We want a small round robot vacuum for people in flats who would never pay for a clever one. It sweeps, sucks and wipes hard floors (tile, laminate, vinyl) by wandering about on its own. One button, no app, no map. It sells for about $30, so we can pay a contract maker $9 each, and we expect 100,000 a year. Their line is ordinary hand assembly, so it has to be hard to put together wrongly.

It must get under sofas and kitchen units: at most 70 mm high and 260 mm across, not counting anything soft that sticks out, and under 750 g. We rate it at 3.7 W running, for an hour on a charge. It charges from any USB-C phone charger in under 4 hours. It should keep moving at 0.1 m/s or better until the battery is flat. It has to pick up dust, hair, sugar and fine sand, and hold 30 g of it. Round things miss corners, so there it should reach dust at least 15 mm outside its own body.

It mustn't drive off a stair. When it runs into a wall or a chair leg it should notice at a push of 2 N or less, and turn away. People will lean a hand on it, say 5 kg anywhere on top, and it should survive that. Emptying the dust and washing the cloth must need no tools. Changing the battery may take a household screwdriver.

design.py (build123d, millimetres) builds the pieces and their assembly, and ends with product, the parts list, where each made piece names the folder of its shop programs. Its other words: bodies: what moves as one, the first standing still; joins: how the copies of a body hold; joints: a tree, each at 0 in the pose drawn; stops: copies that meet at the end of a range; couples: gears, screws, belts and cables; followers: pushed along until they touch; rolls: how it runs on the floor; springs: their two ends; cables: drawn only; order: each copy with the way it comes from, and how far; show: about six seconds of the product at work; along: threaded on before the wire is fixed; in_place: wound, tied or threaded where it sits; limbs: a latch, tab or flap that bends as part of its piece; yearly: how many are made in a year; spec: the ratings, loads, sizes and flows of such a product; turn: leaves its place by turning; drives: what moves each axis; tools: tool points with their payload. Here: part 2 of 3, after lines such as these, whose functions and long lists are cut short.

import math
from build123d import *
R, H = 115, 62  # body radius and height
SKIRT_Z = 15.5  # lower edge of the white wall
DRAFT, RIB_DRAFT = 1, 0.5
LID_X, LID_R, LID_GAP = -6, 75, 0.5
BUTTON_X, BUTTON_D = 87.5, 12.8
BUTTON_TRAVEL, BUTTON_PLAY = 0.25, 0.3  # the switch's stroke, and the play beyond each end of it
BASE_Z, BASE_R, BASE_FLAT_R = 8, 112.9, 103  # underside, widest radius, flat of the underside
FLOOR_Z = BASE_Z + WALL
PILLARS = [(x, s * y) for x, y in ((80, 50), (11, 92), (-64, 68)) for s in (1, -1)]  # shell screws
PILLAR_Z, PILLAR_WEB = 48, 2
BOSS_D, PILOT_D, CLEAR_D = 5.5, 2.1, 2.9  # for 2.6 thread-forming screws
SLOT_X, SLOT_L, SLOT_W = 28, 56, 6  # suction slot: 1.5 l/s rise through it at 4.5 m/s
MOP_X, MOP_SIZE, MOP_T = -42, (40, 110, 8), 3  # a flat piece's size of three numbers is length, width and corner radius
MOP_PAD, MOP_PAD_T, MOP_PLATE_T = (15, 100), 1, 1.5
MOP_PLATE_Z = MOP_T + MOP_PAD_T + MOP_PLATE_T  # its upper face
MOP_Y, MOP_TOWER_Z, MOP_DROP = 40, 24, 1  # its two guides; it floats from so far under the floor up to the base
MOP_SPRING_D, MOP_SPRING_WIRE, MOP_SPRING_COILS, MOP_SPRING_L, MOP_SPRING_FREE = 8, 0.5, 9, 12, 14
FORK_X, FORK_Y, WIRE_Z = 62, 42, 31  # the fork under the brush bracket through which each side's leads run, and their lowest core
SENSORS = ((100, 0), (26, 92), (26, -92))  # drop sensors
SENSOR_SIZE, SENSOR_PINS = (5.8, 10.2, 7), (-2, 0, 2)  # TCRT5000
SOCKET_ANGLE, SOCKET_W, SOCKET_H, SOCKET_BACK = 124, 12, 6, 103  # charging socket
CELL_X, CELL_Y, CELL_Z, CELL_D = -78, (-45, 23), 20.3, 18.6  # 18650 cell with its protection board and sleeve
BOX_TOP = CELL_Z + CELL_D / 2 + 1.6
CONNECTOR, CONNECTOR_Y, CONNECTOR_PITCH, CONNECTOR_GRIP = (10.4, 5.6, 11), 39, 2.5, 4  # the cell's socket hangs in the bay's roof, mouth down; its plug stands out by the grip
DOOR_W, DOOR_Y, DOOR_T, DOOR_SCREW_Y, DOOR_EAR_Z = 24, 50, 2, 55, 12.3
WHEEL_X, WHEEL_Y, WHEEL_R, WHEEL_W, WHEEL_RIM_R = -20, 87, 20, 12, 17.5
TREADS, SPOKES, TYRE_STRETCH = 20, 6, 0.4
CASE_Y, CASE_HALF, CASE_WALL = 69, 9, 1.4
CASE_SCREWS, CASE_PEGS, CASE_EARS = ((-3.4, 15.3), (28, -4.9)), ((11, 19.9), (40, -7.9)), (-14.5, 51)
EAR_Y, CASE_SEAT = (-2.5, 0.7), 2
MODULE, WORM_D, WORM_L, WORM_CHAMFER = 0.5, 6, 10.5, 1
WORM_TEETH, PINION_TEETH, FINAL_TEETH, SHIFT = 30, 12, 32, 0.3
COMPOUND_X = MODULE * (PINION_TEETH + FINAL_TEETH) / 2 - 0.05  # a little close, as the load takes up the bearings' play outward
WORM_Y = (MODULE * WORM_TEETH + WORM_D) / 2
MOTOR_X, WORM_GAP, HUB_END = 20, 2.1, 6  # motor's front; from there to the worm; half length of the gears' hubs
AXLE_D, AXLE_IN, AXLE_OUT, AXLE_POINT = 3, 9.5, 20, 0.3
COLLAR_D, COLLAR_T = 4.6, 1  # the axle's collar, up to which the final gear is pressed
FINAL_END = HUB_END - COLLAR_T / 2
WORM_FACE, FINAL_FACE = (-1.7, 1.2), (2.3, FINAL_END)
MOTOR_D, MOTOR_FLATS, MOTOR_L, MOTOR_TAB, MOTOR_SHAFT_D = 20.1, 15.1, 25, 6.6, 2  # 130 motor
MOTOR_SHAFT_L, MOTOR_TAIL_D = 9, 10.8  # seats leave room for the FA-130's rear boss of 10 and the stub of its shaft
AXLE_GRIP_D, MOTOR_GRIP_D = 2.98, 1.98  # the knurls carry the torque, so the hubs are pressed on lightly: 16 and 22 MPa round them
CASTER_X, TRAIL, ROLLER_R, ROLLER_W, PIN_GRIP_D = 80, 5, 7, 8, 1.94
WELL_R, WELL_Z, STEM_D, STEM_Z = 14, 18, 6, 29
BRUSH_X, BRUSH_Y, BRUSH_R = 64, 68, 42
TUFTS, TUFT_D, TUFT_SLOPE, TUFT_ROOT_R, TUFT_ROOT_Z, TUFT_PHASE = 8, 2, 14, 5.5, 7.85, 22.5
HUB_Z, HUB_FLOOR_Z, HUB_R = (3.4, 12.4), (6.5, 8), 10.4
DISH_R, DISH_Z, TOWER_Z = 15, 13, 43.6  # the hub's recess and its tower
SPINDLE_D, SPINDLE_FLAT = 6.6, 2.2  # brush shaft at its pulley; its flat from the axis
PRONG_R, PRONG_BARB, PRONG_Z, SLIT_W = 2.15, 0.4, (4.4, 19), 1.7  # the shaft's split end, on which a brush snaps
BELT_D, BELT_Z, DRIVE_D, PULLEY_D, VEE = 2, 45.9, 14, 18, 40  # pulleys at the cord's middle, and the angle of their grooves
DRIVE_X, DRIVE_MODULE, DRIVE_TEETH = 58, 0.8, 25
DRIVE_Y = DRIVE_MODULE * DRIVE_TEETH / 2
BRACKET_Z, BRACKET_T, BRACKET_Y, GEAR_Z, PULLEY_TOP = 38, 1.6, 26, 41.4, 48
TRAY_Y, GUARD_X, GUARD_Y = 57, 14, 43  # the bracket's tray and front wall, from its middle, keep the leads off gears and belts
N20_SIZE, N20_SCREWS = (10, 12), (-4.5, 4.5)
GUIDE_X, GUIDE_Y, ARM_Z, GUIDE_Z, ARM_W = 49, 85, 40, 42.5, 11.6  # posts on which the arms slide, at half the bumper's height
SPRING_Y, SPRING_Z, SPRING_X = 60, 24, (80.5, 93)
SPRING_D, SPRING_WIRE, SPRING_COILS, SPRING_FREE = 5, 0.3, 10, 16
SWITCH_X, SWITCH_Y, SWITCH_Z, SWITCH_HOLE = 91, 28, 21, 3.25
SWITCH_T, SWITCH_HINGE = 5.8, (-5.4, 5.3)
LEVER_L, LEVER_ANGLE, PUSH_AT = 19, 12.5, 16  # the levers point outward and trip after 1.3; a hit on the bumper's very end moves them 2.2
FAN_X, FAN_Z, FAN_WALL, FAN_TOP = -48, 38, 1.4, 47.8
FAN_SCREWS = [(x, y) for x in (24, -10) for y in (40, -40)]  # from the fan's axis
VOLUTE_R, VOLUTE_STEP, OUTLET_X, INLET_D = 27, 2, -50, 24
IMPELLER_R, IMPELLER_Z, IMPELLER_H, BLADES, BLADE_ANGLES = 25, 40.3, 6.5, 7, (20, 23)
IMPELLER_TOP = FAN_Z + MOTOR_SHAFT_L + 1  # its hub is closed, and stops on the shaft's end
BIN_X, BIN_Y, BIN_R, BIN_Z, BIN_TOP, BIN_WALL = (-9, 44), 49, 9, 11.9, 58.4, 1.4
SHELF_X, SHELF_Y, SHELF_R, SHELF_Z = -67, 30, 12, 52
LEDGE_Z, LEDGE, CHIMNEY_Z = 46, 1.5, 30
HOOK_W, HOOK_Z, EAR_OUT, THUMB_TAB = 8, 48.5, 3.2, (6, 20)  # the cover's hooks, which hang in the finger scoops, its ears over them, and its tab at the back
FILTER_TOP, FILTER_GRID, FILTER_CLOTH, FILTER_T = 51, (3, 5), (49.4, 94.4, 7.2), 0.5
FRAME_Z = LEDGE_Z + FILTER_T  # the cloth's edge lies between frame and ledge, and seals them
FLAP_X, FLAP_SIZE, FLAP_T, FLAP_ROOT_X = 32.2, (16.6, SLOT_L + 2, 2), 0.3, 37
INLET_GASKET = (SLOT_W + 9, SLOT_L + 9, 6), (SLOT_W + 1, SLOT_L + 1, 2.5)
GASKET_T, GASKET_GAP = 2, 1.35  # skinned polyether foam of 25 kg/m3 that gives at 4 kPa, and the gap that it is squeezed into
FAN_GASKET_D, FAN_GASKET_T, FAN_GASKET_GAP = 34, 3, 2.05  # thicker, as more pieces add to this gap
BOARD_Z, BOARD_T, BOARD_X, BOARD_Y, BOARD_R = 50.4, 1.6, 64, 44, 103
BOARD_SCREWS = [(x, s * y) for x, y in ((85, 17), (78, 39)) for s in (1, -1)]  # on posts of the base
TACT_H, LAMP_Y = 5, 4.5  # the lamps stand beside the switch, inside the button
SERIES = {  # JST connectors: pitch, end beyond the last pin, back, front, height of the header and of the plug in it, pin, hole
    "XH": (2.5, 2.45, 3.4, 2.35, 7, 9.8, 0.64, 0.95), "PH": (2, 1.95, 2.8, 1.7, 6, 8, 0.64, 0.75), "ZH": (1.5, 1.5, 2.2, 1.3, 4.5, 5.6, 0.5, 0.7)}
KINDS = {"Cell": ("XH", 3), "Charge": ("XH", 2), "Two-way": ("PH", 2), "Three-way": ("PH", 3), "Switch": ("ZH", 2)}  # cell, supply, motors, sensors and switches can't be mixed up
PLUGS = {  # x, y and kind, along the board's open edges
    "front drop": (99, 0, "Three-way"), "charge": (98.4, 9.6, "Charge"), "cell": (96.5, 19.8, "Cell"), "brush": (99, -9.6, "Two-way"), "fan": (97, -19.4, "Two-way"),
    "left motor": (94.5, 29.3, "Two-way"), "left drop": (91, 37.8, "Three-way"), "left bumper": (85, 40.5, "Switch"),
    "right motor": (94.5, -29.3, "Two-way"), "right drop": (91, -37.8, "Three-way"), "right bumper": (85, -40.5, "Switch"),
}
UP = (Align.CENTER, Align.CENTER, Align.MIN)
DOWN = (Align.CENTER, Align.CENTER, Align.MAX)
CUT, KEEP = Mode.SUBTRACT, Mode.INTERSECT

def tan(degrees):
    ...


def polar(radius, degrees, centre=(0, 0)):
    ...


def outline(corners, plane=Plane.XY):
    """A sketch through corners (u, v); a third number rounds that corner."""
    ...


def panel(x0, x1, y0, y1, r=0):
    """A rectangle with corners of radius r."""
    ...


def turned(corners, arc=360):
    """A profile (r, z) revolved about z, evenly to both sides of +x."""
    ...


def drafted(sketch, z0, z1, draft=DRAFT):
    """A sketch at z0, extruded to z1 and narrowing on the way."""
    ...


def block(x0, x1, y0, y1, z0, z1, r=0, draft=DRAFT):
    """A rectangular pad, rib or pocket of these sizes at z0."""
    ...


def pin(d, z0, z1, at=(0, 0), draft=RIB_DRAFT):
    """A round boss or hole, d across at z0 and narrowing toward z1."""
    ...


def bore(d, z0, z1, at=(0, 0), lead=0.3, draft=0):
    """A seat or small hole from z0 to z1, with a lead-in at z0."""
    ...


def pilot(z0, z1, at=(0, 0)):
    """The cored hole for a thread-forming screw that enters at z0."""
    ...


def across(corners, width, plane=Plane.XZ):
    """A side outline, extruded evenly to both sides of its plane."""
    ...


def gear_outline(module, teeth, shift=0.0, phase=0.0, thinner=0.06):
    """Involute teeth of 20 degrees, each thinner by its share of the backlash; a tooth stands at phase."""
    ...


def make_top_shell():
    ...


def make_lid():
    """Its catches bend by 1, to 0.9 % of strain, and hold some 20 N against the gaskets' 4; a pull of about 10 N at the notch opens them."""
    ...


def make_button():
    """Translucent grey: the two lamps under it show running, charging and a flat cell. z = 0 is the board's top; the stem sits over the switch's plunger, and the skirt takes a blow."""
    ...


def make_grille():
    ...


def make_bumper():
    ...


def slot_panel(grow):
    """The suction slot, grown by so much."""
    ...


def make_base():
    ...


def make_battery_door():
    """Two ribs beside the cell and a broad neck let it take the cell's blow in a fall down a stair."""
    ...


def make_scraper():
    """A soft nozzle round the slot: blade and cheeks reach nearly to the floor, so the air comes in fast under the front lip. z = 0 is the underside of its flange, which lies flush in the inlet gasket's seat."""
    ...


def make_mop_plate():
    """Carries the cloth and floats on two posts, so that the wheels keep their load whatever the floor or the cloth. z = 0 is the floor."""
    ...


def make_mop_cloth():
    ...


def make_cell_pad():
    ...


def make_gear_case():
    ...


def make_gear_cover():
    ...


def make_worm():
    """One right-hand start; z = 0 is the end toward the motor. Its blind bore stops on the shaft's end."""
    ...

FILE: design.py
def make_compound_gear():
    with BuildPart() as gear:
        extrude(Pos(0, 0, WORM_FACE[0]) * gear_outline(MODULE, WORM_TEETH, thinner=0.04), WORM_FACE[1] - WORM_FACE[0], dir=(0, 0, 1))
        extrude(gear_outline(MODULE, PINION_TEETH, SHIFT, 180 / PINION_TEETH), HUB_END, dir=(0, 0, 1))
        add(pin(4.6, WORM_FACE[0], -HUB_END))
        add(bore(2.2, -HUB_END, HUB_END), mode=CUT)
    return gear.part


def make_final_gear():
    with BuildPart() as gear:
        extrude(Pos(0, 0, FINAL_FACE[0]) * gear_outline(MODULE, FINAL_TEETH, -SHIFT), FINAL_FACE[1] - FINAL_FACE[0], dir=(0, 0, 1))
        add(turned([(2.6, FINAL_FACE[1]), (6.1, FINAL_FACE[1]), (6, FINAL_FACE[0] + 1.4), (2.65, FINAL_FACE[0] + 1.4)]), mode=CUT)
        add(pin(5.2, FINAL_FACE[0], -FINAL_END))
        add([bore(AXLE_GRIP_D, end, 0) for end in (-FINAL_END, FINAL_END)], mode=CUT)
    return gear.part


def make_axle():
    """z = 0 is the middle of the gear case; its knurls under the final gear and the wheel are drawn smooth"""
    with BuildPart() as axle:
        with Locations((0, 0, -AXLE_IN)):
            Cylinder(AXLE_D / 2, AXLE_IN + AXLE_OUT, align=UP)
        chamfer(axle.edges().filter_by(GeomType.CIRCLE), AXLE_POINT)
        add(turned([(0, HUB_END - COLLAR_T), (COLLAR_D / 2, HUB_END - COLLAR_T, AXLE_POINT), (COLLAR_D / 2, HUB_END, AXLE_POINT), (0, HUB_END)]))
    return axle.part


def make_wheel():
    """+z points outward; the ridge round the rim keeps the tyre on, and the blind bore stops on the axle's end."""
    half, r = WHEEL_W / 2, WHEEL_RIM_R
    nose, end = CASE_Y + CASE_HALF + 0.5 - WHEEL_Y, CASE_Y + AXLE_OUT - WHEEL_Y
    side = [(3.25, 0.8), (r - 1.5, 0.8), (r - 1.4, half), (r - 0.1, half), (r, 1.2), (r + 0.5, 0.7)]
    with BuildPart() as wheel:
        add(turned([(0, half), (3.15, half), *side, *[(x, -z) for x, z in side[::-1]], (3.1, nose), (0, nose)]))
        with PolarLocations(10.5, SPOKES):
            Cylinder(3.6, WHEEL_W, mode=CUT)
        add(bore(AXLE_GRIP_D, nose, end), mode=CUT)
        add(pin(AXLE_D + 0.6, half, end + 1.5), mode=CUT)
    return wheel.part


def make_tyre():
    """As moulded, 2 % under the rim's size; the tread's grooves are staggered about the middle."""
    half, r = WHEEL_W / 2, WHEEL_RIM_R - TYRE_STRETCH
    side = [(r + 0.5, 0.7), (r, 1.2), (r - 0.1, half), (WHEEL_R - 0.1, half, 0.8)]
    with BuildPart() as tyre:
        add(turned([*side, (WHEEL_R, 0), *[(p[0], -p[1], *p[2:]) for p in side[::-1]]]))
        for way, start in ((1, 0), (-1, 180 / TREADS)):
            with PolarLocations(WHEEL_R, TREADS, start):
                add(block(-0.9, 0.9, -1, 1, way * (half + 0.1), way * 0.5), mode=CUT)
    return tyre.part


# ---------------------------------------------------------------- Caster
def make_caster_fork():
    """The stem stands on the z axis; z = 0 is the floor."""
    disc, inner = 2 * ROLLER_R + 1.2, ROLLER_W / 2 + 0.3
    with BuildPart() as cheeks:
        add(across([(-TRAIL - 3.4, ROLLER_R - 3.2, 2.6), (-TRAIL + 3, ROLLER_R - 3.2, 2.6), (5, disc + 0.5), (-TRAIL - 4.6, disc + 0.5)], 20))
        add(block(-12, 12, -inner - 2.2, inner + 2.2, disc + 0.5, 0, draft=RIB_DRAFT), mode=KEEP)
        add(block(-13, 13, -inner - 0.1, inner + 0.1, 0, disc + 1, draft=RIB_DRAFT), mode=CUT)
    with BuildPart() as fork:
        add(turned([(0, disc), (WELL_R - 1.5, disc), (WELL_R - 1.55, disc + 1.8), (4.6, disc + 1.8), (4.5, WELL_Z), (STEM_D / 2, WELL_Z), (STEM_D / 2 - 0.1, STEM_Z - 0.4), (STEM_D / 2 - 0.4, STEM_Z), (0, STEM_Z)]))
        add(cheeks.part)
        add(pilot(STEM_Z, disc + 1.6), mode=CUT)
        with Locations(Location((-TRAIL, 0, ROLLER_R), (90, 0, 0))):
            Cylinder(PIN_GRIP_D / 2, 20, mode=CUT)
    return fork.part


def make_caster_roller():
    half = ROLLER_W / 2
    side = [(2.3, half), (2.4, 0.8), (ROLLER_R - 1.9, 0.8), (ROLLER_R - 1.8, half - 0.3), (ROLLER_R - 0.4, half - 0.3, 0.6)]
    with BuildPart() as roller:
        add(turned([(0, half), *side, (ROLLER_R, 0), *[(p[0], -p[1], *p[2:]) for p in side[::-1]], (0, -half)]))
        add(bore(2.2, half, -half), mode=CUT)
    return roller.part


# ---------------------------------------------------------------- Side brushes and their drive
def tuft_places():
    """Each tuft's root, with z along the tuft."""
    return [Rotation(0, 0, TUFT_PHASE + k * 360 / TUFTS) * Location((TUFT_ROOT_R, 0, TUFT_ROOT_Z), (0, 90 + TUFT_SLOPE, 0)) for k in range(TUFTS)]


def spindle_d(z):
    return SPINDLE_D - 2 * (TOWER_Z - z) * tan(RIB_DRAFT)


def hub_blank():
    """The brush hub as moulded, before it is drilled for its tufts."""
    (low, top), (seat, floor) = HUB_Z, HUB_FLOOR_Z
    rim = top - 2.4
    with BuildPart() as socket:
        add(pin(spindle_d(top) + 0.15, top, floor))
        with Locations((SPINDLE_FLAT + 0.03, 0, 0)):
            Box(5, 10, 40, align=(Align.MIN, Align.CENTER, Align.CENTER), mode=CUT)
    with BuildPart() as hub:
        add(turned([(0, low), (HUB_R, low, 1.2), (HUB_R + (rim - low) * tan(TUFT_SLOPE), rim), (4.6, rim), (4.5, top), (0, top)]))
        add(socket.part, mode=CUT)
        add(pin(6.2, low, seat), mode=CUT)
        add(bore(2 * PRONG_R + 0.1, floor, seat, lead=0.2), mode=CUT)
        with PolarLocations(0, TUFTS, TUFT_PHASE + 180 / TUFTS):  # cored out between the tufts
            add(drafted(outline([(4.9, -0.45, 0.3), (9.6, -2.3, 0.6), (9.6, 2.3, 0.6), (4.9, 0.45, 0.3)]), rim, low + 1.5, RIB_DRAFT), mode=CUT)
    return hub.part


def make_brush_hub():
    with BuildPart() as hub:
        add(hub_blank())
        with Locations(*tuft_places()):
            add(turned([(0, -TUFT_D / 2 / tan(59)), (TUFT_D / 2, 0), (TUFT_D / 2, 8), (0, 8)]), mode=CUT)
    return hub.part


def make_tuft():
    """A folded bundle of nylon filaments. Its two legs spread a little, and the floor bends them up by 2."""
    stiff, leg_r = 7.5, 0.68
    out, down = polar(stiff, TUFT_SLOPE)
    run, drop = BRUSH_R - TUFT_ROOT_R - out, TUFT_ROOT_Z - down - leg_r
    with BuildPart() as tuft:
        Cylinder(TUFT_D / 2 + 0.045, stiff + 1, align=UP)
        for side in (1, -1):
            with Locations(Location((0, side * 0.28, stiff), (-side * 1.3, math.degrees(math.atan2(drop, run)) - TUFT_SLOPE, 0))):
                Cylinder(leg_r, math.hypot(run, drop), align=UP)
    return tuft.part


def groove_corners(d):
    """A pulley's rim from its lower to its upper face. The belt wedges in the vee: it passes 21 mN m new, and 14 when it has lost a third of its tension."""
    r = d / 2
    half = lambda out: BELT_D / 2 / math.cos(math.radians(VEE / 2)) + out * tan(VEE / 2)
    return [(r + 1.2, BELT_Z - 2.1), (r + 1.2, BELT_Z - half(1.2)), (r - 1.3, BELT_Z - half(-1.3), 0.3), (r - 1.3, BELT_Z + half(-1.3), 0.3), (r + 1.2, BELT_Z + half(1.2)), (r + 1.2, PULLEY_TOP)]


def make_brush_shaft():
    """Shaft and pulley in one; its flat drives the brush, and two prongs hold it on with some 12 N. z = 0 is the floor."""
    (seat, low), (tip, root), barb = HUB_FLOOR_Z, PRONG_Z, PRONG_R + PRONG_BARB
    with BuildPart() as prongs:
        add(turned([(0, low), (PRONG_R, low), (PRONG_R, seat), (barb, seat - PRONG_BARB), (barb, seat - 0.7), (PRONG_R, tip), (0, tip)]))
        add(block(-1.1, 1.1, -barb - 1, barb + 1, low, tip), mode=KEEP)
    with BuildPart() as shaft:
        add(turned([(0, low), (spindle_d(low) / 2 - 0.3, low), (spindle_d(low) / 2, low + 0.3), (SPINDLE_D / 2, TOWER_Z), (4.7, TOWER_Z), (4.7, BELT_Z - 2.1), *groove_corners(PULLEY_D),
                    (PULLEY_D / 2 - 2.4, PULLEY_TOP), (PULLEY_D / 2 - 2.5, BELT_Z - 0.5), (0, BELT_Z - 0.5)]))
        add(prongs.part)
        add(pin(4.5, BELT_Z, TOWER_Z - 11), mode=CUT)  # a stepped core meets the slit
        add(pin(3.5, TOWER_Z - 11, root), mode=CUT)
        add(block(-5, 5, -SLIT_W / 2, SLIT_W / 2, tip, root, draft=0.55), mode=CUT)
        with Locations((SPINDLE_FLAT, 0, HUB_Z[1] + 0.2)):
            Box(5, 10, 10, align=(Align.MIN, Align.CENTER, Align.MAX), mode=CUT)
    return shaft.part


def geared_pulley(phase):
    with BuildPart() as pulley:
        extrude(Pos(0, 0, GEAR_Z) * gear_outline(DRIVE_MODULE, DRIVE_TEETH, 0, phase, 0.1), BELT_Z - 2.1 - GEAR_Z, dir=(0, 0, 1))
        add(turned([(0, BELT_Z - 2.1), *groove_corners(DRIVE_D), (0, PULLEY_TOP)]))
    return pulley.part


def make_drive_pulley():
    """Its D bore takes the N20's 3 mm shaft, 2.5 over the flat."""
    with BuildPart() as pulley:
        add(geared_pulley(90))
        add(turned([(2.9, PULLEY_TOP), (4.7, PULLEY_TOP), (4.6, GEAR_Z + 1.8), (3, GEAR_Z + 1.8)]), mode=CUT)
        with BuildSketch(Plane.XY.offset(GEAR_Z)):
            Circle(1.47)
            with Locations((-0.97, 0)):
                Rectangle(2, 4, align=(Align.MAX, Align.CENTER), mode=CUT)
        extrude(amount=PULLEY_TOP - GEAR_Z, mode=CUT)
        add(pin(3.5, GEAR_Z, GEAR_Z + 0.8, draft=45), mode=CUT)
    return pulley.part


def make_idler_pulley():
    """Turns the left brush the other way."""
    with BuildPart() as pulley:
        add(geared_pulley(90))
        add(pin(BOSS_D + 0.25, GEAR_Z, PULLEY_TOP), mode=CUT)
        add(turned([(4.2, GEAR_Z), (7.6, GEAR_Z), (7.4, GEAR_Z + 1.3), (4.4, GEAR_Z + 1.3)]), mode=CUT)
    return pulley.part


def make_brush_bracket():
    """Carries the gear motor in a dust hood, and the idler on a post. Its tray shuts the leads into their forks, under the belts."""
    top, (deep, wide) = BRACKET_Z + BRACKET_T, N20_SIZE
    with BuildPart() as bracket:
        add(block(-8, GUARD_X + 1.4, -TRAY_Y, TRAY_Y, BRACKET_Z, top, 4, 0))
        add(block(GUARD_X, GUARD_X + 1.4, -GUARD_Y, GUARD_Y, top, PULLEY_TOP + 0.5))
        with Locations((0, -DRIVE_Y)):
            add(block(-deep / 2 - 1.5, deep / 2 + 1.5, -wide / 2 - 1.5, wide / 2 + 1.5, BRACKET_Z, BRACKET_Z - 10, 1.2, RIB_DRAFT))
            add(block(-deep / 2 - 0.25, deep / 2 + 0.25, -wide / 2 - 0.25, wide / 2 + 0.25, BRACKET_Z - 10, BRACKET_Z, draft=RIB_DRAFT), mode=CUT)
            add(bore(4.2, BRACKET_Z, top), mode=CUT)
            for y in N20_SCREWS:
                add(pin(1.8, BRACKET_Z, top, (0, y), 0), mode=CUT)
        with Locations((0, DRIVE_Y)):
            add(turned([(0, top), (4, top), (4, GEAR_Z), (BOSS_D / 2, GEAR_Z), (BOSS_D / 2 - 0.06, PULLEY_TOP), (BOSS_D / 2 - 0.35, PULLEY_TOP + 0.3), (0, PULLEY_TOP + 0.3)]))
            add(pilot(PULLEY_TOP + 0.3, BRACKET_Z + 1.2), mode=CUT)
        for side in (1, -1):
            add(pin(CLEAR_D, BRACKET_Z, top, (0, side * BRACKET_Y), 0), mode=CUT)
    return bracket.part


BELT_SPAN = math.hypot(BRUSH_X - DRIVE_X, BRUSH_Y - DRIVE_Y)


def make_belt():
    """As stretched round its pulleys."""
    a = math.asin((DRIVE_D - PULLEY_D) / 2 / BELT_SPAN)
    r1, r2 = DRIVE_D / 2, PULLEY_D / 2
    top1, top2 = (r1 * math.sin(a), r1 * math.cos(a)), (BELT_SPAN + r2 * math.sin(a), r2 * math.cos(a))
    with BuildPart() as belt:
        with BuildLine() as middle:
            Line(top1, top2)
            ThreePointArc(top2, (BELT_SPAN + r2, 0), (top2[0], -top2[1]))
            Line((top2[0], -top2[1]), (top1[0], -top1[1]))
            ThreePointArc((top1[0], -top1[1]), (-r1, 0), top1)
        with BuildSketch(Plane(origin=(*top1, 0), z_dir=(math.cos(a), -math.sin(a), 0))):
            Circle(BELT_D / 2)
        sweep(path=middle.wire())
    return belt.part


# ---------------------------------------------------------------- Fan; it turns anticlockwise about the z axis
def volute(grow):
    """A spiral of four arcs from the tongue to the outlet, grown by so much; its mouth lies beyond OUTLET_X."""
    a, r = VOLUTE_STEP / 2, VOLUTE_R + grow
    arcs = (((-a, -a), 150 + 5 * grow, 180), ((a, -a), 180, 270), ((a, a), 270, 360), ((-a, a), 0, 90))
    tongue, back = polar(r, arcs[0][1], arcs[0][0]), r + 3 * VOLUTE_STEP + a
    with BuildSketch() as shape:
        with BuildLine():
            for k, (centre, start, end) in enumerate(arcs):
                CenterArc(centre, r + k * VOLUTE_STEP, start, end - start)
            Polyline((-a, back), (OUTLET_X - 3, back), (OUTLET_X - 3, 3 - grow), tongue)
        make_face()
        fillet(shape.vertices().sort_by_distance((*tongue, 0))[0], 0.7)
    return shape.sketch


def fan_plate(z0, z1):
    """The volute's outline with its four ears."""
    with BuildPart() as plate:
        add(drafted(volute(FAN_WALL + 0.2), z0, z1, 0))
        for x, y in FAN_SCREWS:
            with BuildSketch(Plane.XY.offset(z0)):
                SlotCenterPoint((x * 0.75, y * 0.75), (x, y), 8)
            extrude(amount=z1 - z0)
    return plate.part


def motor_outline(grow):
    """The 130 motor's can, with its flats toward +y and -y."""
    with BuildSketch() as shape:
        Circle(MOTOR_D / 2 + grow)
        Rectangle(2 * MOTOR_D, MOTOR_FLATS + 2 * grow, mode=KEEP)
    return shape.sketch


def make_fan_housing():
    floor = FAN_Z + FAN_WALL
    with BuildPart() as housing:
        add(fan_plate(FAN_Z, floor))
        loft([Pos(0, 0, floor) * volute(FAN_WALL + 0.1), Pos(0, 0, FAN_TOP) * volute(FAN_WALL)], ruled=True)
        loft([Pos(0, 0, floor) * volute(0), Pos(0, 0, FAN_TOP) * volute(0.1)], ruled=True, mode=CUT)
        add(block(OUTLET_X - 20, OUTLET_X + 0.2, -50, 50, FAN_TOP, FAN_Z), mode=CUT)  # outlet
        with Locations(*FAN_SCREWS):
            add(pin(6, floor, FAN_TOP))
            add(pin(CLEAR_D + 0.2, FAN_TOP, FAN_Z), mode=CUT)
        with Locations(Rotation(0, 0, 90)):  # the motor is pressed into this sleeve
            add(drafted(motor_outline(1.6), FAN_Z, FAN_Z - 12, RIB_DRAFT))
            add(drafted(motor_outline(-0.04), FAN_Z - 2.8, FAN_Z, 0), mode=CUT)
            add(drafted(motor_outline(0.125), FAN_Z - 12, FAN_Z - 2.8), mode=CUT)
            add(drafted(motor_outline(0.45), FAN_Z - 12, FAN_Z - 10.5, 25), mode=CUT)
        add(bore(6.2, FAN_Z, floor), mode=CUT)
    return housing.part


def make_fan_cover():
    top, seat = FAN_TOP + FAN_WALL, SHELF_Z - FAN_GASKET_GAP
    with BuildPart() as cover:
        add(drafted(volute(-0.1), FAN_TOP, FAN_TOP - 0.8, 0))  # a lip centres it in the volute
        add(pin(2 * VOLUTE_R - 1.6, FAN_TOP, FAN_TOP - 1, draft=0), mode=CUT)
        add(block(OUTLET_X - 5, -2, 12, VOLUTE_R + 5, FAN_TOP, FAN_TOP - 1, draft=0), mode=CUT)
        add(fan_plate(FAN_TOP, top))
        with Locations((OUTLET_X, 0, FAN_TOP)):
            Box(20, 100, 40, align=(Align.MAX, Align.CENTER, Align.CENTER), mode=CUT)
        add(pin(FAN_GASKET_D + 0.4, top, seat, draft=DRAFT))  # the gasket lies on this seat, round the collar
        add(pin(INLET_D, seat, seat + 1.2, draft=0))
        add(bore(INLET_D - 2.4, seat + 1.2, FAN_TOP, draft=DRAFT), mode=CUT)
        with PolarLocations(0, 2, angular_range=180):  # a cross keeps fingers off the impeller while the bin is out
            add(block(0.6 - INLET_D / 2, INLET_D / 2 - 0.6, -0.7, 0.7, FAN_TOP, seat + 1.2))
        add(pin(8, FAN_TOP, IMPELLER_TOP + 1, draft=20), mode=CUT)  # it arches over the impeller's hub
        with Locations(*FAN_SCREWS):
            add(pin(CLEAR_D, FAN_TOP, top, draft=0), mode=CUT)
    return cover.part


def make_impeller():
    """Open, with backward-curved blades of one arc each."""
    r1, r2 = INLET_D / 2, IMPELLER_R - 0.8
    cos1, cos2 = (math.cos(math.radians(angle)) for angle in BLADE_ANGLES)
    radius = (r2**2 - r1**2) / 2 / (r2 * cos2 - r1 * cos1)
    off = math.sqrt(radius**2 + r1**2 - 2 * radius * r1 * cos1)
    start, end = (math.degrees(math.acos((r**2 - radius**2 - off**2) / 2 / radius / off)) for r in (r1, r2))
    with BuildSketch() as blade:
        with BuildLine(mode=Mode.PRIVATE) as middle:
            CenterArc((off, 0), radius, start, end - start)
        SlotArc(middle.edge(), 1.2)
    with BuildPart() as impeller:
        add(turned([(0, 0), (IMPELLER_R, 0), (IMPELLER_R, 1.2), (2.9, 1.2, 1.2), (2.6, IMPELLER_TOP - IMPELLER_Z, 1), (0, IMPELLER_TOP - IMPELLER_Z)]))
        with PolarLocations(0, BLADES):
            add(drafted(blade.sketch, 1.2, IMPELLER_H))
        add(bore(MOTOR_GRIP_D, 0, FAN_Z + MOTOR_SHAFT_L - IMPELLER_Z), mode=CUT)
    return impeller.part


def make_fan_gasket():
    with BuildPart() as gasket:
        Cylinder(FAN_GASKET_D / 2, FAN_GASKET_T, align=UP)
        Cylinder(INLET_D / 2, FAN_GASKET_T, align=UP, mode=CUT)
    return gasket.part


# ---------------------------------------------------------------- Dust bin
def bin_panel(inset):
    return panel(BIN_X[0] + inset, BIN_X[1] - inset, -BIN_Y + inset, BIN_Y - inset, BIN_R - inset)


def shelf_panel(inset):
    return panel(SHELF_X + inset, BIN_X[0] + 20, -SHELF_Y + inset, SHELF_Y - inset, SHELF_R - inset)


def bin_body(inset):
    """The solid inside the bin's skin: dirt room with its inlet chimney, filter room, and the shelf that leads to the fan."""
    x, y, roof = SLOT_W / 2 + 0.3 + inset, SLOT_L / 2 + 0.3 + inset, CHIMNEY_Z - BIN_WALL + inset
    hollows = [(SLOT_X - x, 2 * BIN_X[1])] if inset else [(SLOT_X - x, SLOT_X + x), (SLOT_X + x + 1.7, 2 * BIN_X[1])]  # ahead of the chimney, a step carries the flap
    with BuildPart() as body:
        add(drafted(bin_panel(inset), BIN_TOP, LEDGE_Z - BIN_WALL + inset))
        add(drafted(bin_panel(inset + LEDGE), LEDGE_Z, BIN_Z + inset))
        add(drafted(shelf_panel(inset), BIN_TOP, SHELF_Z + inset))
        add([block(x0, x1, -y, y, BIN_Z, roof, 2 + inset, RIB_DRAFT) for x0, x1 in hollows], mode=CUT)
    return body.part


def make_bin():
    with BuildPart() as box:
        add(bin_body(0))
        add(bin_body(BIN_WALL), mode=CUT)
        with Locations((SLOT_X, 0)):  # inlet
            add(drafted(slot_panel(0), CHIMNEY_Z, CHIMNEY_Z - 2, 0), mode=CUT)
        add(pin(FAN_GASKET_D - 2, SHELF_Z + 1, SHELF_Z + 2.2, (FAN_X, 0), DRAFT))  # keeps the gasket's face flat
        add(pin(INLET_D, SHELF_Z, SHELF_Z + 2.2, (FAN_X, 0), 0), mode=CUT)  # outlet
        for side in (1, -1):  # the cover's hooks catch under these
            add(block(sum(BIN_X) / 2 - HOOK_W / 2 - 1, sum(BIN_X) / 2 + HOOK_W / 2 + 1, side * (BIN_Y - 1), side * (BIN_Y + 0.75), BIN_TOP, HOOK_Z + 0.1))
    return box.part


def make_bin_cover():
    """Its skirt slips into the bin's rim, and a hook at each end holds it with 5 to 10 N; the fingers that lift the bin press the hooks shut. The barbs' backs slope, so 5 N under the tab open it, at 0.9 % of strain."""
    top, y = BIN_TOP + BIN_WALL, BIN_Y
    hook = [(y + 1, BIN_TOP), (y + 2.1, BIN_TOP), (y + 1.88, HOOK_Z - 2.5), (y + 1, HOOK_Z - 2.5), (y + 0.05, HOOK_Z - 0.8), (y + 0.05, HOOK_Z - 0.3), (y + 0.85, HOOK_Z + 0.25)]
    with BuildPart() as cover:
        for shape in (bin_panel, shelf_panel):
            add(drafted(shape(BIN_WALL + 0.05), BIN_TOP, BIN_TOP - 2.5))
        for shape in (bin_panel, shelf_panel):
            add(drafted(shape(BIN_WALL + 1.35), BIN_TOP - 2.5, BIN_TOP), mode=CUT)
        for shape in (bin_panel, shelf_panel):
            add(drafted(shape(0), BIN_TOP, top, 0))
        add(block(SHELF_X - THUMB_TAB[0], SHELF_X + 6, -THUMB_TAB[1] / 2, THUMB_TAB[1] / 2, BIN_TOP, top, 4, 0))
        with Locations(*[Location((sum(BIN_X) / 2, 0, 0), (0, 0, angle)) for angle in (0, 180)]):
            add(block(-HOOK_W / 2 - 3, HOOK_W / 2 + 3, y - 4, y + EAR_OUT, BIN_TOP, top, 2, 0))
            add(block(-HOOK_W / 2, HOOK_W / 2, y - 0.05, y + 1, BIN_TOP, top, draft=0), mode=CUT)  # the mould reaches the barb through here
            add(across(hook, HOOK_W, Plane.YZ))
    return cover.part


def make_filter_frame():
    """Holds the cloth down on the bin's ledge; the cover bears on its two grip fins."""
    top, grid, border, bar = FILTER_TOP, FRAME_Z + 1.4, 6.5, 2
    inset = BIN_WALL + (BIN_TOP - top) * tan(DRAFT) + 0.1
    pitch = [(size - 2 * border + bar) / count for size, count in zip((BIN_X[1] - BIN_X[0], 2 * BIN_Y), FILTER_GRID)]
    with BuildPart() as frame:
        add(drafted(bin_panel(inset), top, FRAME_Z))
        add(drafted(bin_panel(inset + 1.2), top, grid), mode=CUT)
        with BuildSketch(Plane.XY.offset(FRAME_Z)):
            with Locations((sum(BIN_X) / 2, 0)):
                with GridLocations(*pitch, *FILTER_GRID):
                    RectangleRounded(pitch[0] - bar, pitch[1] - bar, 2)
        extrude(amount=2, mode=CUT)
        with Locations((sum(BIN_X) / 2, pitch[1] / 2), (sum(BIN_X) / 2, -pitch[1] / 2)):
            add(block(-8, 8, -0.7, 0.7, grid, BIN_TOP, draft=RIB_DRAFT))
    return frame.part


def make_filter_cloth():
    with BuildPart() as cloth:
        with BuildSketch():
            RectangleRounded(*FILTER_CLOTH)
        extrude(amount=FILTER_T)
    return cloth.part


def make_inlet_flap():
    """Rubber sheet of 50 Shore A, taped on along its front edge, 12 from the inlet's far side: some 20 Pa lift it by 6, the inlet's whole width."""
    with BuildPart() as flap:
        with BuildSketch():
            RectangleRounded(*FLAP_SIZE)
        extrude(amount=FLAP_T)
    return flap.part


def make_inlet_gasket():
    with BuildPart() as gasket:
        with BuildSketch():
            RectangleRounded(*INLET_GASKET[0])
            RectangleRounded(*INLET_GASKET[1], mode=CUT)
        extrude(amount=GASKET_T)
    return gasket.part


# ---------------------------------------------------------------- Board and springs
def plug_series(name):
    return SERIES[KINDS[PLUGS[name][2]][0]]


def plug_pins(name):
    x, y, kind = PLUGS[name]
    ways, pitch = KINDS[kind][1], plug_series(name)[0]
    return [(x, y + (k - (ways - 1) / 2) * pitch) for k in range(ways)]


def make_board():
    with BuildPart() as board:
        with BuildSketch():
            Circle(BOARD_R)
            add(panel(BOARD_X, 2 * R, -BOARD_Y, BOARD_Y), mode=KEEP)
            with Locations(*BOARD_SCREWS):
                Circle(CLEAR_D / 2, mode=CUT)
            for name in PLUGS:
                with Locations(*plug_pins(name)):
                    Circle(plug_series(name)[-1] / 2, mode=CUT)
        extrude(amount=BOARD_T)
    return board.part


def coil(d, wire, long):
    """The room that a spring's coils take as fitted"""
    with BuildPart() as spring:
        Cylinder(d / 2, long, align=UP)
        Cylinder(d / 2 - wire, long, align=UP, mode=CUT)
    return spring.part


def make_bumper_spring():
    return coil(SPRING_D, SPRING_WIRE, SPRING_X[1] - SPRING_X[0])


def make_mop_spring():
    return coil(MOP_SPRING_D, MOP_SPRING_WIRE, MOP_SPRING_L)


# ---------------------------------------------------------------- Bought parts
def tapping_screw(long, collar=0, d=2.6, head=4.9):
    """Pan head with a cross recess; the head bears on z = 0."""
    with BuildPart() as screw:
        add(turned([(0, -long), (0.1 * d, -long), (d / 2, 0.8 * d - long), (d / 2, 0), (head / 2, 0), (head / 2, 0.48 * d), (0.34 * head, 0.83 * d), (0, 0.83 * d)]))
        if collar:
            Cylinder(collar / 2, 0.7, align=UP)
        with Locations((0, 0, 1)), PolarLocations(0, 2, angular_range=180):
            Box(d, 0.6, 2, align=UP, mode=CUT)
    return screw.part


def make_screw():
    return tapping_screw(8)


def make_middle_screw():
    return tapping_screw(10)


def make_switch_screw():
    return tapping_screw(12, d=2, head=3.8)


def make_long_screw():
    return tapping_screw(18)


def make_collar_screw():
    return tapping_screw(8, 9)


def make_motor_screw():
    with BuildPart() as screw:
        add(turned([(0, -3), (0.8, -3), (0.8, 0), (1.6, 0), (1.6, 1.3, 0.6), (0, 1.3)]))
        with Locations((0, 0, 0.6)), PolarLocations(0, 2, angular_range=180):
            Box(1.7, 0.4, 1, align=UP, mode=CUT)
    return screw.part


def dowel(long):
    with BuildPart() as rod:
        Cylinder(1, long, align=UP)
        chamfer(rod.edges().filter_by(GeomType.CIRCLE), 0.2)
    return rod.part


def make_gear_pin():
    return dowel(16)


def make_roller_pin():
    return dowel(12)


def make_motor():
    """130 motor; its front lies on z = 0."""
    with BuildPart() as motor:
        extrude(motor_outline(0), 5 - MOTOR_L)
        fillet(motor.faces().sort_by(Axis.Z)[-1].edges(), 0.9)
        extrude(Pos(0, 0, 5 - MOTOR_L) * motor_outline(-0.5), -5)  # end cap
        Cylinder(3.05, 1.6, align=UP)
        Cylinder(MOTOR_SHAFT_D / 2 + 0.02, 5.2, mode=CUT)
        with Locations((0, 0, -MOTOR_L)):
            Cylinder(3.05, 1.5, align=DOWN)  # rear bearing
            with Locations((-MOTOR_TAB, 0), (MOTOR_TAB, 0)):
                Box(0.4, 2, 3, align=DOWN)  # terminals
    return motor.part


def make_motor_shaft():
    with BuildPart() as shaft:
        with Locations((0, 0, -2.5)):
            Cylinder(MOTOR_SHAFT_D / 2, MOTOR_SHAFT_L + 2.5, align=UP)
        chamfer(shaft.edges().group_by(Axis.Z)[-1], 0.2)
    return shaft.part


def make_capacitor():
    """A ceramic disc whose legs reach the motor's terminals."""
    with BuildPart() as capacitor:
        Cylinder(2, 1.8)
        fillet(capacitor.edges().filter_by(GeomType.CIRCLE), 0.7)
        Cylinder(0.25, 2 * MOTOR_TAB - 0.4, rotation=(0, 90, 0))
    return capacitor.part


def make_gear_motor():
    """N20 gear motor; its front lies on z = 0, its two M1.6 threads along x."""
    deep, wide = N20_SIZE
    with BuildPart() as motor:
        Box(wide, deep, 1.5, align=DOWN)
        with Locations((0, 0, -8)):
            Box(wide, deep, 1, align=DOWN)
        with Locations((4.9, -3.9, -0.5), (-4.9, 3.9, -0.5)):
            Cylinder(1, 8, align=DOWN)  # posts between the plates
        with Locations((-1.8, -1.8, -8.2)):
            Cylinder(2.9, 3.2, align=UP)  # a middle gear
        Cylinder(2, 0.8, align=UP)
        Cylinder(1.53, 4, mode=CUT)
        with Locations(*[(x, 0) for x in N20_SCREWS]):
            Cylinder(0.8, 4, mode=CUT)
        with BuildSketch(Plane.XY.offset(-9)):
            Circle(wide / 2)
            Rectangle(wide + 1, deep, mode=KEEP)
        extrude(amount=-15)
        with Locations((0, 0, -24)):
            Cylinder(2.5, 1, align=DOWN)
            with Locations((-4, 0), (4, 0)):
                Box(0.4, 1.8, 3, align=DOWN)  # terminals
    return motor.part


def make_gear_motor_shaft():
    with BuildPart() as shaft:
        with Locations((0, 0, -4.5)):
            Cylinder(1.5, 14.5, align=UP)
            Cylinder(3.5, 2.8, align=UP)  # the last gear
        with Locations((0, 1, 1)):
            Box(3, 3, 10, align=(Align.CENTER, Align.MIN, Align.MIN), mode=CUT)
    return shaft.part


def make_switch():
    """Subminiature microswitch 13 x 6, lying on z = 0 with its lever toward +y."""
    middle = SWITCH_T / 2
    with BuildPart() as case:
        with Locations((0, 1.75, middle)):
            Box(12.8, 6.5, SWITCH_T)
        chamfer(case.edges().filter_by(Axis.Z), 0.4)
        with Locations(*[(x, 0, middle) for x in (-SWITCH_HOLE, SWITCH_HOLE)]):
            Cylinder(1.05, SWITCH_T, mode=CUT)
        with Locations((-1.5, 3.6, middle)):
            Box(2.5, 2.8, 1.7, mode=CUT)  # the plunger's guide
        with Locations((*SWITCH_HINGE, middle)):
            Cylinder(0.65, 3.4, mode=CUT)
        with Locations(*[(x, -3.25, middle) for x in (-5.08, 0, 5.08)]):
            Box(0.5, 3.5, 1.2)  # terminals
    return case.part


def make_switch_lever():
    with BuildPart() as lever:
        with Locations(Location((*SWITCH_HINGE, SWITCH_T / 2), (0, 0, LEVER_ANGLE))):
            Cylinder(0.6, 3.2)
            with Locations((LEVER_L / 2, 0)):
                Box(LEVER_L, 0.3, 3.2)
        with Locations(Location((-1.5, 5.03, SWITCH_T / 2), (90, 0, 0))):
            Cylinder(0.8, 2.06)  # plunger
    return lever.part


def make_tact_switch():
    with BuildPart() as body:
        Box(6, 6, 3.5, align=UP)
        with Locations((0, 0, 2.7 - BUTTON_TRAVEL)):
            Cylinder(1.85, 2, align=UP, mode=CUT)
        with GridLocations(7.5, 4.5, 2, 2):
            Box(1.5, 0.7, 0.3, align=UP)  # terminals
    return body.part


def make_tact_plunger():
    with BuildPart() as plunger:
        with Locations((0, 0, 2.7)):
            Cylinder(1.75, TACT_H - 2.7, align=UP)
        chamfer(plunger.faces().sort_by(Axis.Z)[-1].edges(), 0.15)
    return plunger.part


def make_drop_sensor():
    """Emitter and phototransistor look down from z = 0."""
    with BuildPart() as sensor:
        Box(*SENSOR_SIZE, align=UP)
        with Locations((0, 2.3), (0, -2.3)):
            Cylinder(1.5, 1, align=DOWN)
        fillet(sensor.edges().group_by(Axis.Z)[0], 0.9)
        with Locations(*[(0, y, SENSOR_SIZE[2]) for y in SENSOR_PINS]):
            Box(0.5, 0.5, 3, align=UP)  # anode, collector, and its two returns joined as one
    return sensor.part

def make_charging_socket():
    """Its mouth looks along +x and is that of USB-C, 8.34 x 2.56; z = 0 is its underside."""
    with BuildPart() as socket:
        add(block(SOCKET_BACK, R - 0.4, -SOCKET_W / 2, SOCKET_W / 2, 0, SOCKET_H, draft=0))
        add(block(109.2, 110.7, -SOCKET_W / 2 - 2, SOCKET_W / 2 + 2, 0, SOCKET_H, draft=0))
        with BuildSketch(Plane.YZ.offset(R)):
            with Locations((0, SOCKET_H / 2)):
                SlotOverall(8.34, 2.56)
                Rectangle(6.69, 0.7, mode=CUT)
        extrude(amount=-6.6, mode=CUT)
        with Locations((R - 2, 0, SOCKET_H / 2)):
            Box(4, 7, 1, align=(Align.MIN, Align.CENTER, Align.CENTER), mode=CUT)
    return socket.part


def make_cell():
    with BuildPart() as cell:
        Cylinder(CELL_D / 2, CELL_Y[1] - CELL_Y[0], align=UP)
        fillet(cell.edges().filter_by(GeomType.CIRCLE), 0.8)
    return cell.part


def make_cell_connector():
    """Panel socket with its flange on z = 0 and its mouth below; two springy wings catch under a wall of 1.6."""
    wide, thick, high = CONNECTOR
    half = wide / 2
    wing = [(half - 1.5, -high), (half - 0.1, -high), (half + 0.65, -2.2), (half + 0.65, -1.65), (half - 0.05, -1.65), (half - 0.7, 1.5 - high), (half - 1.5, 1.5 - high)]
    with BuildPart() as socket:
        add(block(-half - 1.4, half + 1.4, -thick / 2 - 1, thick / 2 + 1, 0, 1, 0.5, 0))
        add(block(-half, half, -thick / 2, thick / 2, 0, -1.2, draft=0))
        add(block(1 - half, half - 1, -thick / 2, thick / 2, 0, -high, draft=0))
        for side in (1, -1):
            add(across([(side * x, z) for x, z in wing], 3))
        add(block(1.7 - half, half - 1.7, 0.8 - thick / 2, thick / 2 - 0.8, -high, 6 - high, draft=0), mode=CUT)
        add(block(-0.6, 0.6, 0, thick, -high, 6 - high, draft=0), mode=CUT)  # for the plug's key
    return socket.part


def make_cell_lead_plug():
    """As it sits in the cell's socket, whose mouth lies on z = 0."""
    half, thick = CONNECTOR[0] / 2, CONNECTOR[1]
    with BuildPart() as body:
        add(block(1.68 - half, half - 1.68, 0.78 - thick / 2, thick / 2 - 0.78, 0, 6, draft=0))
        add(block(-0.5, 0.5, 0, thick / 2, 0, 5.5, draft=0))
        add(block(1 - half, half - 1, -thick / 2, thick / 2, 0, -CONNECTOR_GRIP, 0.5, 0))
    return body.part


def make_mop_pad():
    with BuildPart() as pad:
        Box(*MOP_PAD, MOP_PAD_T, align=UP)
    return pad.part


def header(kind):
    """JST header on z = 0, with a slot for the plug's key."""
    series, ways = KINDS[kind]
    pitch, end, back, front, high, mated, pin_d, hole = SERIES[series]
    half = (ways - 1) * pitch / 2 + end
    with BuildPart() as body:
        add(block(-half, half, -back, front, 0, high, draft=0))
        add(block(0.5 - half, half - 0.5, 0.5 - back, front - 0.5, 1.5, high, draft=0), mode=CUT)
        add(block(-0.6, 0.6, 0, front, 1.5, high, draft=0), mode=CUT)
        with GridLocations(pitch, 1, ways, 1):
            Cylinder(pin_d / 2, 3.4, align=DOWN)
    return body.part


def plug(kind):
    """JST housing, as it sits in its header."""
    series, ways = KINDS[kind]
    pitch, end, back, front, high, mated, pin_d, hole = SERIES[series]
    half = (ways - 1) * pitch / 2 + end
    with BuildPart() as body:
        add(block(0.48 - half, half - 0.48, 0.48 - back, front - 0.48, 1.5, high, draft=0))
        add(block(-0.5, 0.5, 0, front, 2, high, draft=0))
        add(block(0.05 - half, half - 0.05, -back, front, high, mated, draft=0))
    return body.part


def make_header_2():
    return header("Two-way")


def make_header_3():
    return header("Three-way")


def make_cell_header():
    return header("Cell")


def make_charge_header():
    return header("Charge")


def make_switch_header():
    return header("Switch")


def make_plug_2():
    return plug("Two-way")


def make_plug_3():
    return plug("Three-way")


def make_cell_plug():
    return plug("Cell")


def make_charge_plug():
    return plug("Charge")


def make_switch_plug():
    return plug("Switch")


# ---------------------------------------------------------------- Where things stand
SIDES = (1, -1)  # left, right
CASES = [Location((WHEEL_X, s * CASE_Y, WHEEL_R), (90, 0, 0)) for s in SIDES]
MOTOR_IN_CASE = Location(Plane((MOTOR_X, WORM_Y, 0), x_dir=(0, -1, 0), z_dir=(-1, 0, 0)))
WORM_PHASE = 180 - 360 * (MOTOR_X - WORM_GAP - COMPOUND_X) / (math.pi * MODULE)  # a thread stands in the wheel's uppermost gap
FAN_MOTOR = Location((FAN_X, 0, FAN_Z), (0, 0, 90))
GEAR_MOTOR = Location((DRIVE_X, -DRIVE_Y, BRACKET_Z), (0, 0, 90))
BRUSHES = [Location((BRUSH_X, s * BRUSH_Y, 0)) for s in SIDES]
SWITCHES = [Location(Plane((SWITCH_X, s * SWITCH_Y, SWITCH_Z + SWITCH_T * (s > 0)), x_dir=(0, s, 0), z_dir=(0, 0, -s))) for s in SIDES]  # the left one lies on its other side
ON_BOARD = Location((BUTTON_X, 0, BOARD_Z + BOARD_T))
FROM_BELOW = Rotation(180, 0, 0)
BELT_ANGLE = math.degrees(math.atan2(BRUSH_Y - DRIVE_Y, BRUSH_X - DRIVE_X))


def outward(y, side):
    """On the wheels' axis, with z pointing away from the middle."""
    return Location((WHEEL_X, side * y, WHEEL_R), (-90 * side, 0, 0))


def under_board(kind):
    return [Location(Plane((x, y, BOARD_Z), x_dir=(0, 1, 0), z_dir=(0, 0, -1))) for x, y, its in PLUGS.values() if its == kind]


if __name__ == "__main__":
    screw, long_screw, collar_screw, motor_screw = make_screw(), make_long_screw(), make_collar_screw(), make_motor_screw()
    middle_screw, switch_screw = make_middle_screw(), make_switch_screw()
    gear_case, gear_cover, worm, compound_gear, final_gear = make_gear_case(), make_gear_cover(), make_worm(), make_compound_gear(), make_final_gear()
    axle, wheel, tyre, gear_pin, motor, motor_shaft, capacitor = make_axle(), make_wheel(), make_tyre(), make_gear_pin(), make_motor(), make_motor_shaft(), make_capacitor()
    brush_hub, tuft, brush_shaft, belt, mop_pad = make_brush_hub(), make_tuft(), make_brush_shaft(), make_belt(), make_mop_pad()
    spring, switch, switch_lever, drop_sensor = make_bumper_spring(), make_switch(), make_switch_lever(), make_drop_sensor()
    header_2, header_3, plug_2, plug_3 = make_header_2(), make_header_3(), make_plug_2(), make_plug_3()
    switch_header, switch_plug, mop_spring = make_switch_header(), make_switch_plug(), make_mop_spring()
    assembly = Compound(children=[
        Location() * make_base(),  # Base-1
        Location() * make_top_shell(),  # Top shell-1
        Location((LID_X, 0, 0)) * make_lid(),  # Lid-1
        Location() * make_bumper(),  # Bumper-1
        Location() * make_grille(),  # Grille-1
        ON_BOARD * make_button(),  # Button-1
        Location() * make_battery_door(),  # Battery door-1
        Location((CELL_X, sum(CELL_Y) / 2, BASE_Z + DOOR_T)) * make_cell_pad(),  # Cell pad-1
        Location((CELL_X, CELL_Y[0], CELL_Z), (-90, 0, 0)) * make_cell(),  # Cell-1
        Location((CELL_X, CONNECTOR_Y, BOX_TOP)) * make_cell_connector(),  # Cell connector-1
        Location((CELL_X, CONNECTOR_Y, BOX_TOP - CONNECTOR[2])) * make_cell_lead_plug(),  # Cell lead plug-1
        Location((SLOT_X, 0, BIN_Z - GASKET_GAP - 1)) * make_scraper(),  # Scraper-1
        Location((MOP_X, 0, 0)) * make_mop_cloth(),  # Mop cloth-1
        *[Location((MOP_X + s * MOP_SIZE[0] / 4, 0, MOP_T)) * mop_pad for s in SIDES],  # Mop pad
        Location((MOP_X, 0, 0)) * make_mop_plate(),  # Mop plate-1
        *[Location((MOP_X, s * MOP_Y, MOP_PLATE_Z)) * mop_spring for s in SIDES],  # Mop spring
        *[Location((MOP_X, s * MOP_Y, MOP_TOWER_Z + MOP_DROP)) * collar_screw for s in SIDES],  # Mop screw
        *[case * gear_case for case in CASES],  # Gear case
        *[case * gear_cover for case in CASES],  # Gear cover
        *[case * MOTOR_IN_CASE * motor for case in CASES],  # Wheel motor
        *[case * MOTOR_IN_CASE * motor_shaft for case in CASES],  # Wheel motor shaft
        *[case * MOTOR_IN_CASE * Location((0, 0, -MOTOR_L - 2.6)) * capacitor for case in CASES],  # Capacitor
        *[case * MOTOR_IN_CASE * Location((0, 0, WORM_GAP), (0, 0, WORM_PHASE)) * worm for case in CASES],  # Worm
        *[case * Location((COMPOUND_X, 0, 0)) * compound_gear for case in CASES],  # Compound gear
        *[case * Location((COMPOUND_X, 0, -8)) * gear_pin for case in CASES],  # Gear pin
        *[case * Location((0, 0, s * COLLAR_T / 2)) * final_gear for case, s in zip(CASES, SIDES)],  # Final gear
        *[outward(CASE_Y, s) * axle for s in SIDES],  # Axle
        *[outward(WHEEL_Y, s) * wheel for s in SIDES],  # Wheel
        *[outward(WHEEL_Y, s) * tyre for s in SIDES],  # Tyre
        *[case * Location((x, y, CASE_SEAT)) * screw for case in CASES for x, y in CASE_SCREWS],  # Case screw
        *[Location((WHEEL_X + x, s * CASE_Y, WHEEL_R + EAR_Y[1])) * middle_screw for s in SIDES for x in CASE_EARS],  # Drive screw
        Location((CASTER_X, 0, 0)) * make_caster_fork(),  # Caster fork-1
        Location((CASTER_X - TRAIL, 0, ROLLER_R), (90, 0, 0)) * make_caster_roller(),  # Caster roller-1
        Location((CASTER_X - TRAIL, 6, ROLLER_R), (90, 0, 0)) * make_roller_pin(),  # Roller pin-1
        Location((CASTER_X, 0, STEM_Z)) * collar_screw,  # Caster screw-1
        *[brush * brush_shaft for brush in BRUSHES],  # Brush shaft
        *[brush * brush_hub for brush in BRUSHES],  # Brush hub
        *[brush * place * tuft for brush in BRUSHES for place in tuft_places()],  # Tuft
        Location((DRIVE_X, 0, 0)) * make_brush_bracket(),  # Brush bracket-1
        GEAR_MOTOR * make_gear_motor(),  # Brush motor-1
        GEAR_MOTOR * make_gear_motor_shaft(),  # Brush motor shaft-1
        *[GEAR_MOTOR * Location((x, 0, BRACKET_T)) * motor_screw for x in N20_SCREWS],  # Motor screw
        Location((DRIVE_X, -DRIVE_Y, 0)) * make_drive_pulley(),  # Drive pulley-1
        Location((DRIVE_X, DRIVE_Y, 0)) * make_idler_pulley(),  # Idler pulley-1
        Location((DRIVE_X, DRIVE_Y, PULLEY_TOP + 0.3)) * collar_screw,  # Idler screw-1
        *[Location((DRIVE_X, s * BRACKET_Y, BRACKET_Z + BRACKET_T)) * screw for s in SIDES],  # Bracket screw
        *[Location((DRIVE_X, s * DRIVE_Y, BELT_Z), (0, 0, s * BELT_ANGLE)) * belt for s in SIDES],  # Belt
        Location((FAN_X, 0, 0)) * make_fan_housing(),  # Fan housing-1
        Location((FAN_X, 0, 0)) * make_fan_cover(),  # Fan cover-1
        FAN_MOTOR * motor,  # Fan motor-1
        FAN_MOTOR * motor_shaft,  # Fan motor shaft-1
        Location((FAN_X, 0, IMPELLER_Z)) * make_impeller(),  # Impeller-1
        *[Location((FAN_X + x, y, FAN_TOP + FAN_WALL)) * long_screw for x, y in FAN_SCREWS],  # Fan screw
        Location((FAN_X, 0, SHELF_Z - FAN_GASKET_GAP)) * make_fan_gasket(),  # Fan gasket-1
        Location((SLOT_X, 0, BIN_Z - GASKET_GAP)) * make_inlet_gasket(),  # Inlet gasket-1
        Location() * make_bin(),  # Bin-1
        Location() * make_bin_cover(),  # Bin cover-1
        Location() * make_filter_frame(),  # Filter frame-1
        Location((sum(BIN_X) / 2, 0, LEDGE_Z)) * make_filter_cloth(),  # Filter cloth-1
        Location((FLAP_X, 0, CHIMNEY_Z)) * make_inlet_flap(),  # Inlet flap-1
        *[Location((SPRING_X[0], s * SPRING_Y, SPRING_Z), (0, 90, 0)) * spring for s in SIDES],  # Bumper spring
        *[Location((GUIDE_X, s * GUIDE_Y, GUIDE_Z)) * collar_screw for s in SIDES],  # Bumper screw
        *[place * switch for place in SWITCHES],  # Bumper switch
        *[place * switch_lever for place in SWITCHES],  # Switch lever
        *[Location((SWITCH_X, s * (SWITCH_Y + SWITCH_HOLE), SWITCH_Z + SWITCH_T)) * switch_screw for s in SIDES],  # Switch screw
        *[Location((x, y, FLOOR_Z)) * drop_sensor for x, y in SENSORS],  # Drop sensor
        Location((0, 0, SKIRT_Z), (0, 0, SOCKET_ANGLE)) * make_charging_socket(),  # Charging socket-1
        Location((0, 0, BOARD_Z)) * make_board(),  # Board-1
        ON_BOARD * make_tact_switch(),  # Tact switch-1
        ON_BOARD * make_tact_plunger(),  # Tact plunger-1
        under_board("Two-way")[0] * header_2,  # Brush header-1
        under_board("Two-way")[1] * header_2,  # Fan header-1
        under_board("Two-way")[2] * header_2,  # Left motor header-1
        under_board("Two-way")[3] * header_2,  # Right motor header-1
        under_board("Three-way")[0] * header_3,  # Front sensor header-1
        under_board("Three-way")[1] * header_3,  # Left sensor header-1
        under_board("Three-way")[2] * header_3,  # Right sensor header-1
        under_board("Switch")[0] * switch_header,  # Left switch header-1
        under_board("Switch")[1] * switch_header,  # Right switch header-1
        under_board("Cell")[0] * make_cell_header(),  # Cell header-1
        under_board("Charge")[0] * make_charge_header(),  # Charge header-1
        under_board("Two-way")[0] * plug_2,  # Brush plug-1
        under_board("Two-way")[1] * plug_2,  # Fan plug-1
        under_board("Two-way")[2] * plug_2,  # Left motor plug-1
        under_board("Two-way")[3] * plug_2,  # Right motor plug-1
        under_board("Three-way")[0] * plug_3,  # Front sensor plug-1
        under_board("Three-way")[1] * plug_3,  # Left sensor plug-1
        under_board("Three-way")[2] * plug_3,  # Right sensor plug-1
        under_board("Switch")[0] * switch_plug,  # Left switch plug-1
        under_board("Switch")[1] * switch_plug,  # Right switch plug-1
        under_board("Cell")[0] * make_cell_plug(),  # Cell plug-1
        under_board("Charge")[0] * make_charge_plug(),  # Charge plug-1
        *[Location((x, y, BOARD_Z + BOARD_T)) * screw for x, y in BOARD_SCREWS],  # Board screw
        *[Location((x, y, PILLAR_Z - PILLAR_WEB)) * FROM_BELOW * middle_screw for x, y in PILLARS],  # Shell screw
        Location((CELL_X, DOOR_SCREW_Y, DOOR_EAR_Z - DOOR_T)) * FROM_BELOW * screw,  # Door screw-1
    ])


# ---------------------------------------------------------------- Leads
LEAD_D, CELL_LEAD_D, LEAD_BEND, LEAD_PITCH = 1, 1.2, 3.6, 1.25  # 26 and 24 AWG; radius of their bends; from core to core
LEAD_COLOURS = ("red plastic", "black plastic", "white plastic")


def lead(corners, finish, d=LEAD_D):
    """One core through these corners, with a round bend at each."""
    points = [Vector(corner) for corner in corners]
    ways = [(b - a).normalized() for a, b in zip(points, points[1:])]
    stations = [(points[0], ways[0])]
    for point, before, after in zip(points[1:], ways, ways[1:]):
        reach = max(LEAD_BEND * tan(before.get_angle(after) / 2), 1)
        stations += [(point - before * reach, before), (point + after * reach, after)]
    stations.append((points[-1], ways[-1]))
    return {"d": d, "finish": finish, "through": [["frame", [round(v, 2) for v in at], [round(v, 3) for v in way]] for at, way in stations]}


def harness(name, level, way, ends, d=LEAD_D):
    """The cores from a plug: down to their level in the bundle, one above the other along way, and each to its own end. The cores that the way passes hang higher."""
    cores, pins = [], plug_pins(name)
    for k, (at, end) in enumerate(zip(pins, ends)):
        z = WIRE_Z + (level + sorted(pins, key=lambda p: -math.dist(p, way[0])).index(at)) * LEAD_PITCH
        cores.append(lead([(*at, BOARD_Z - plug_series(name)[5]), (*at, z), *[(x, y, z) for x, y in way], *end], LEAD_COLOURS[k], d))
    return cores
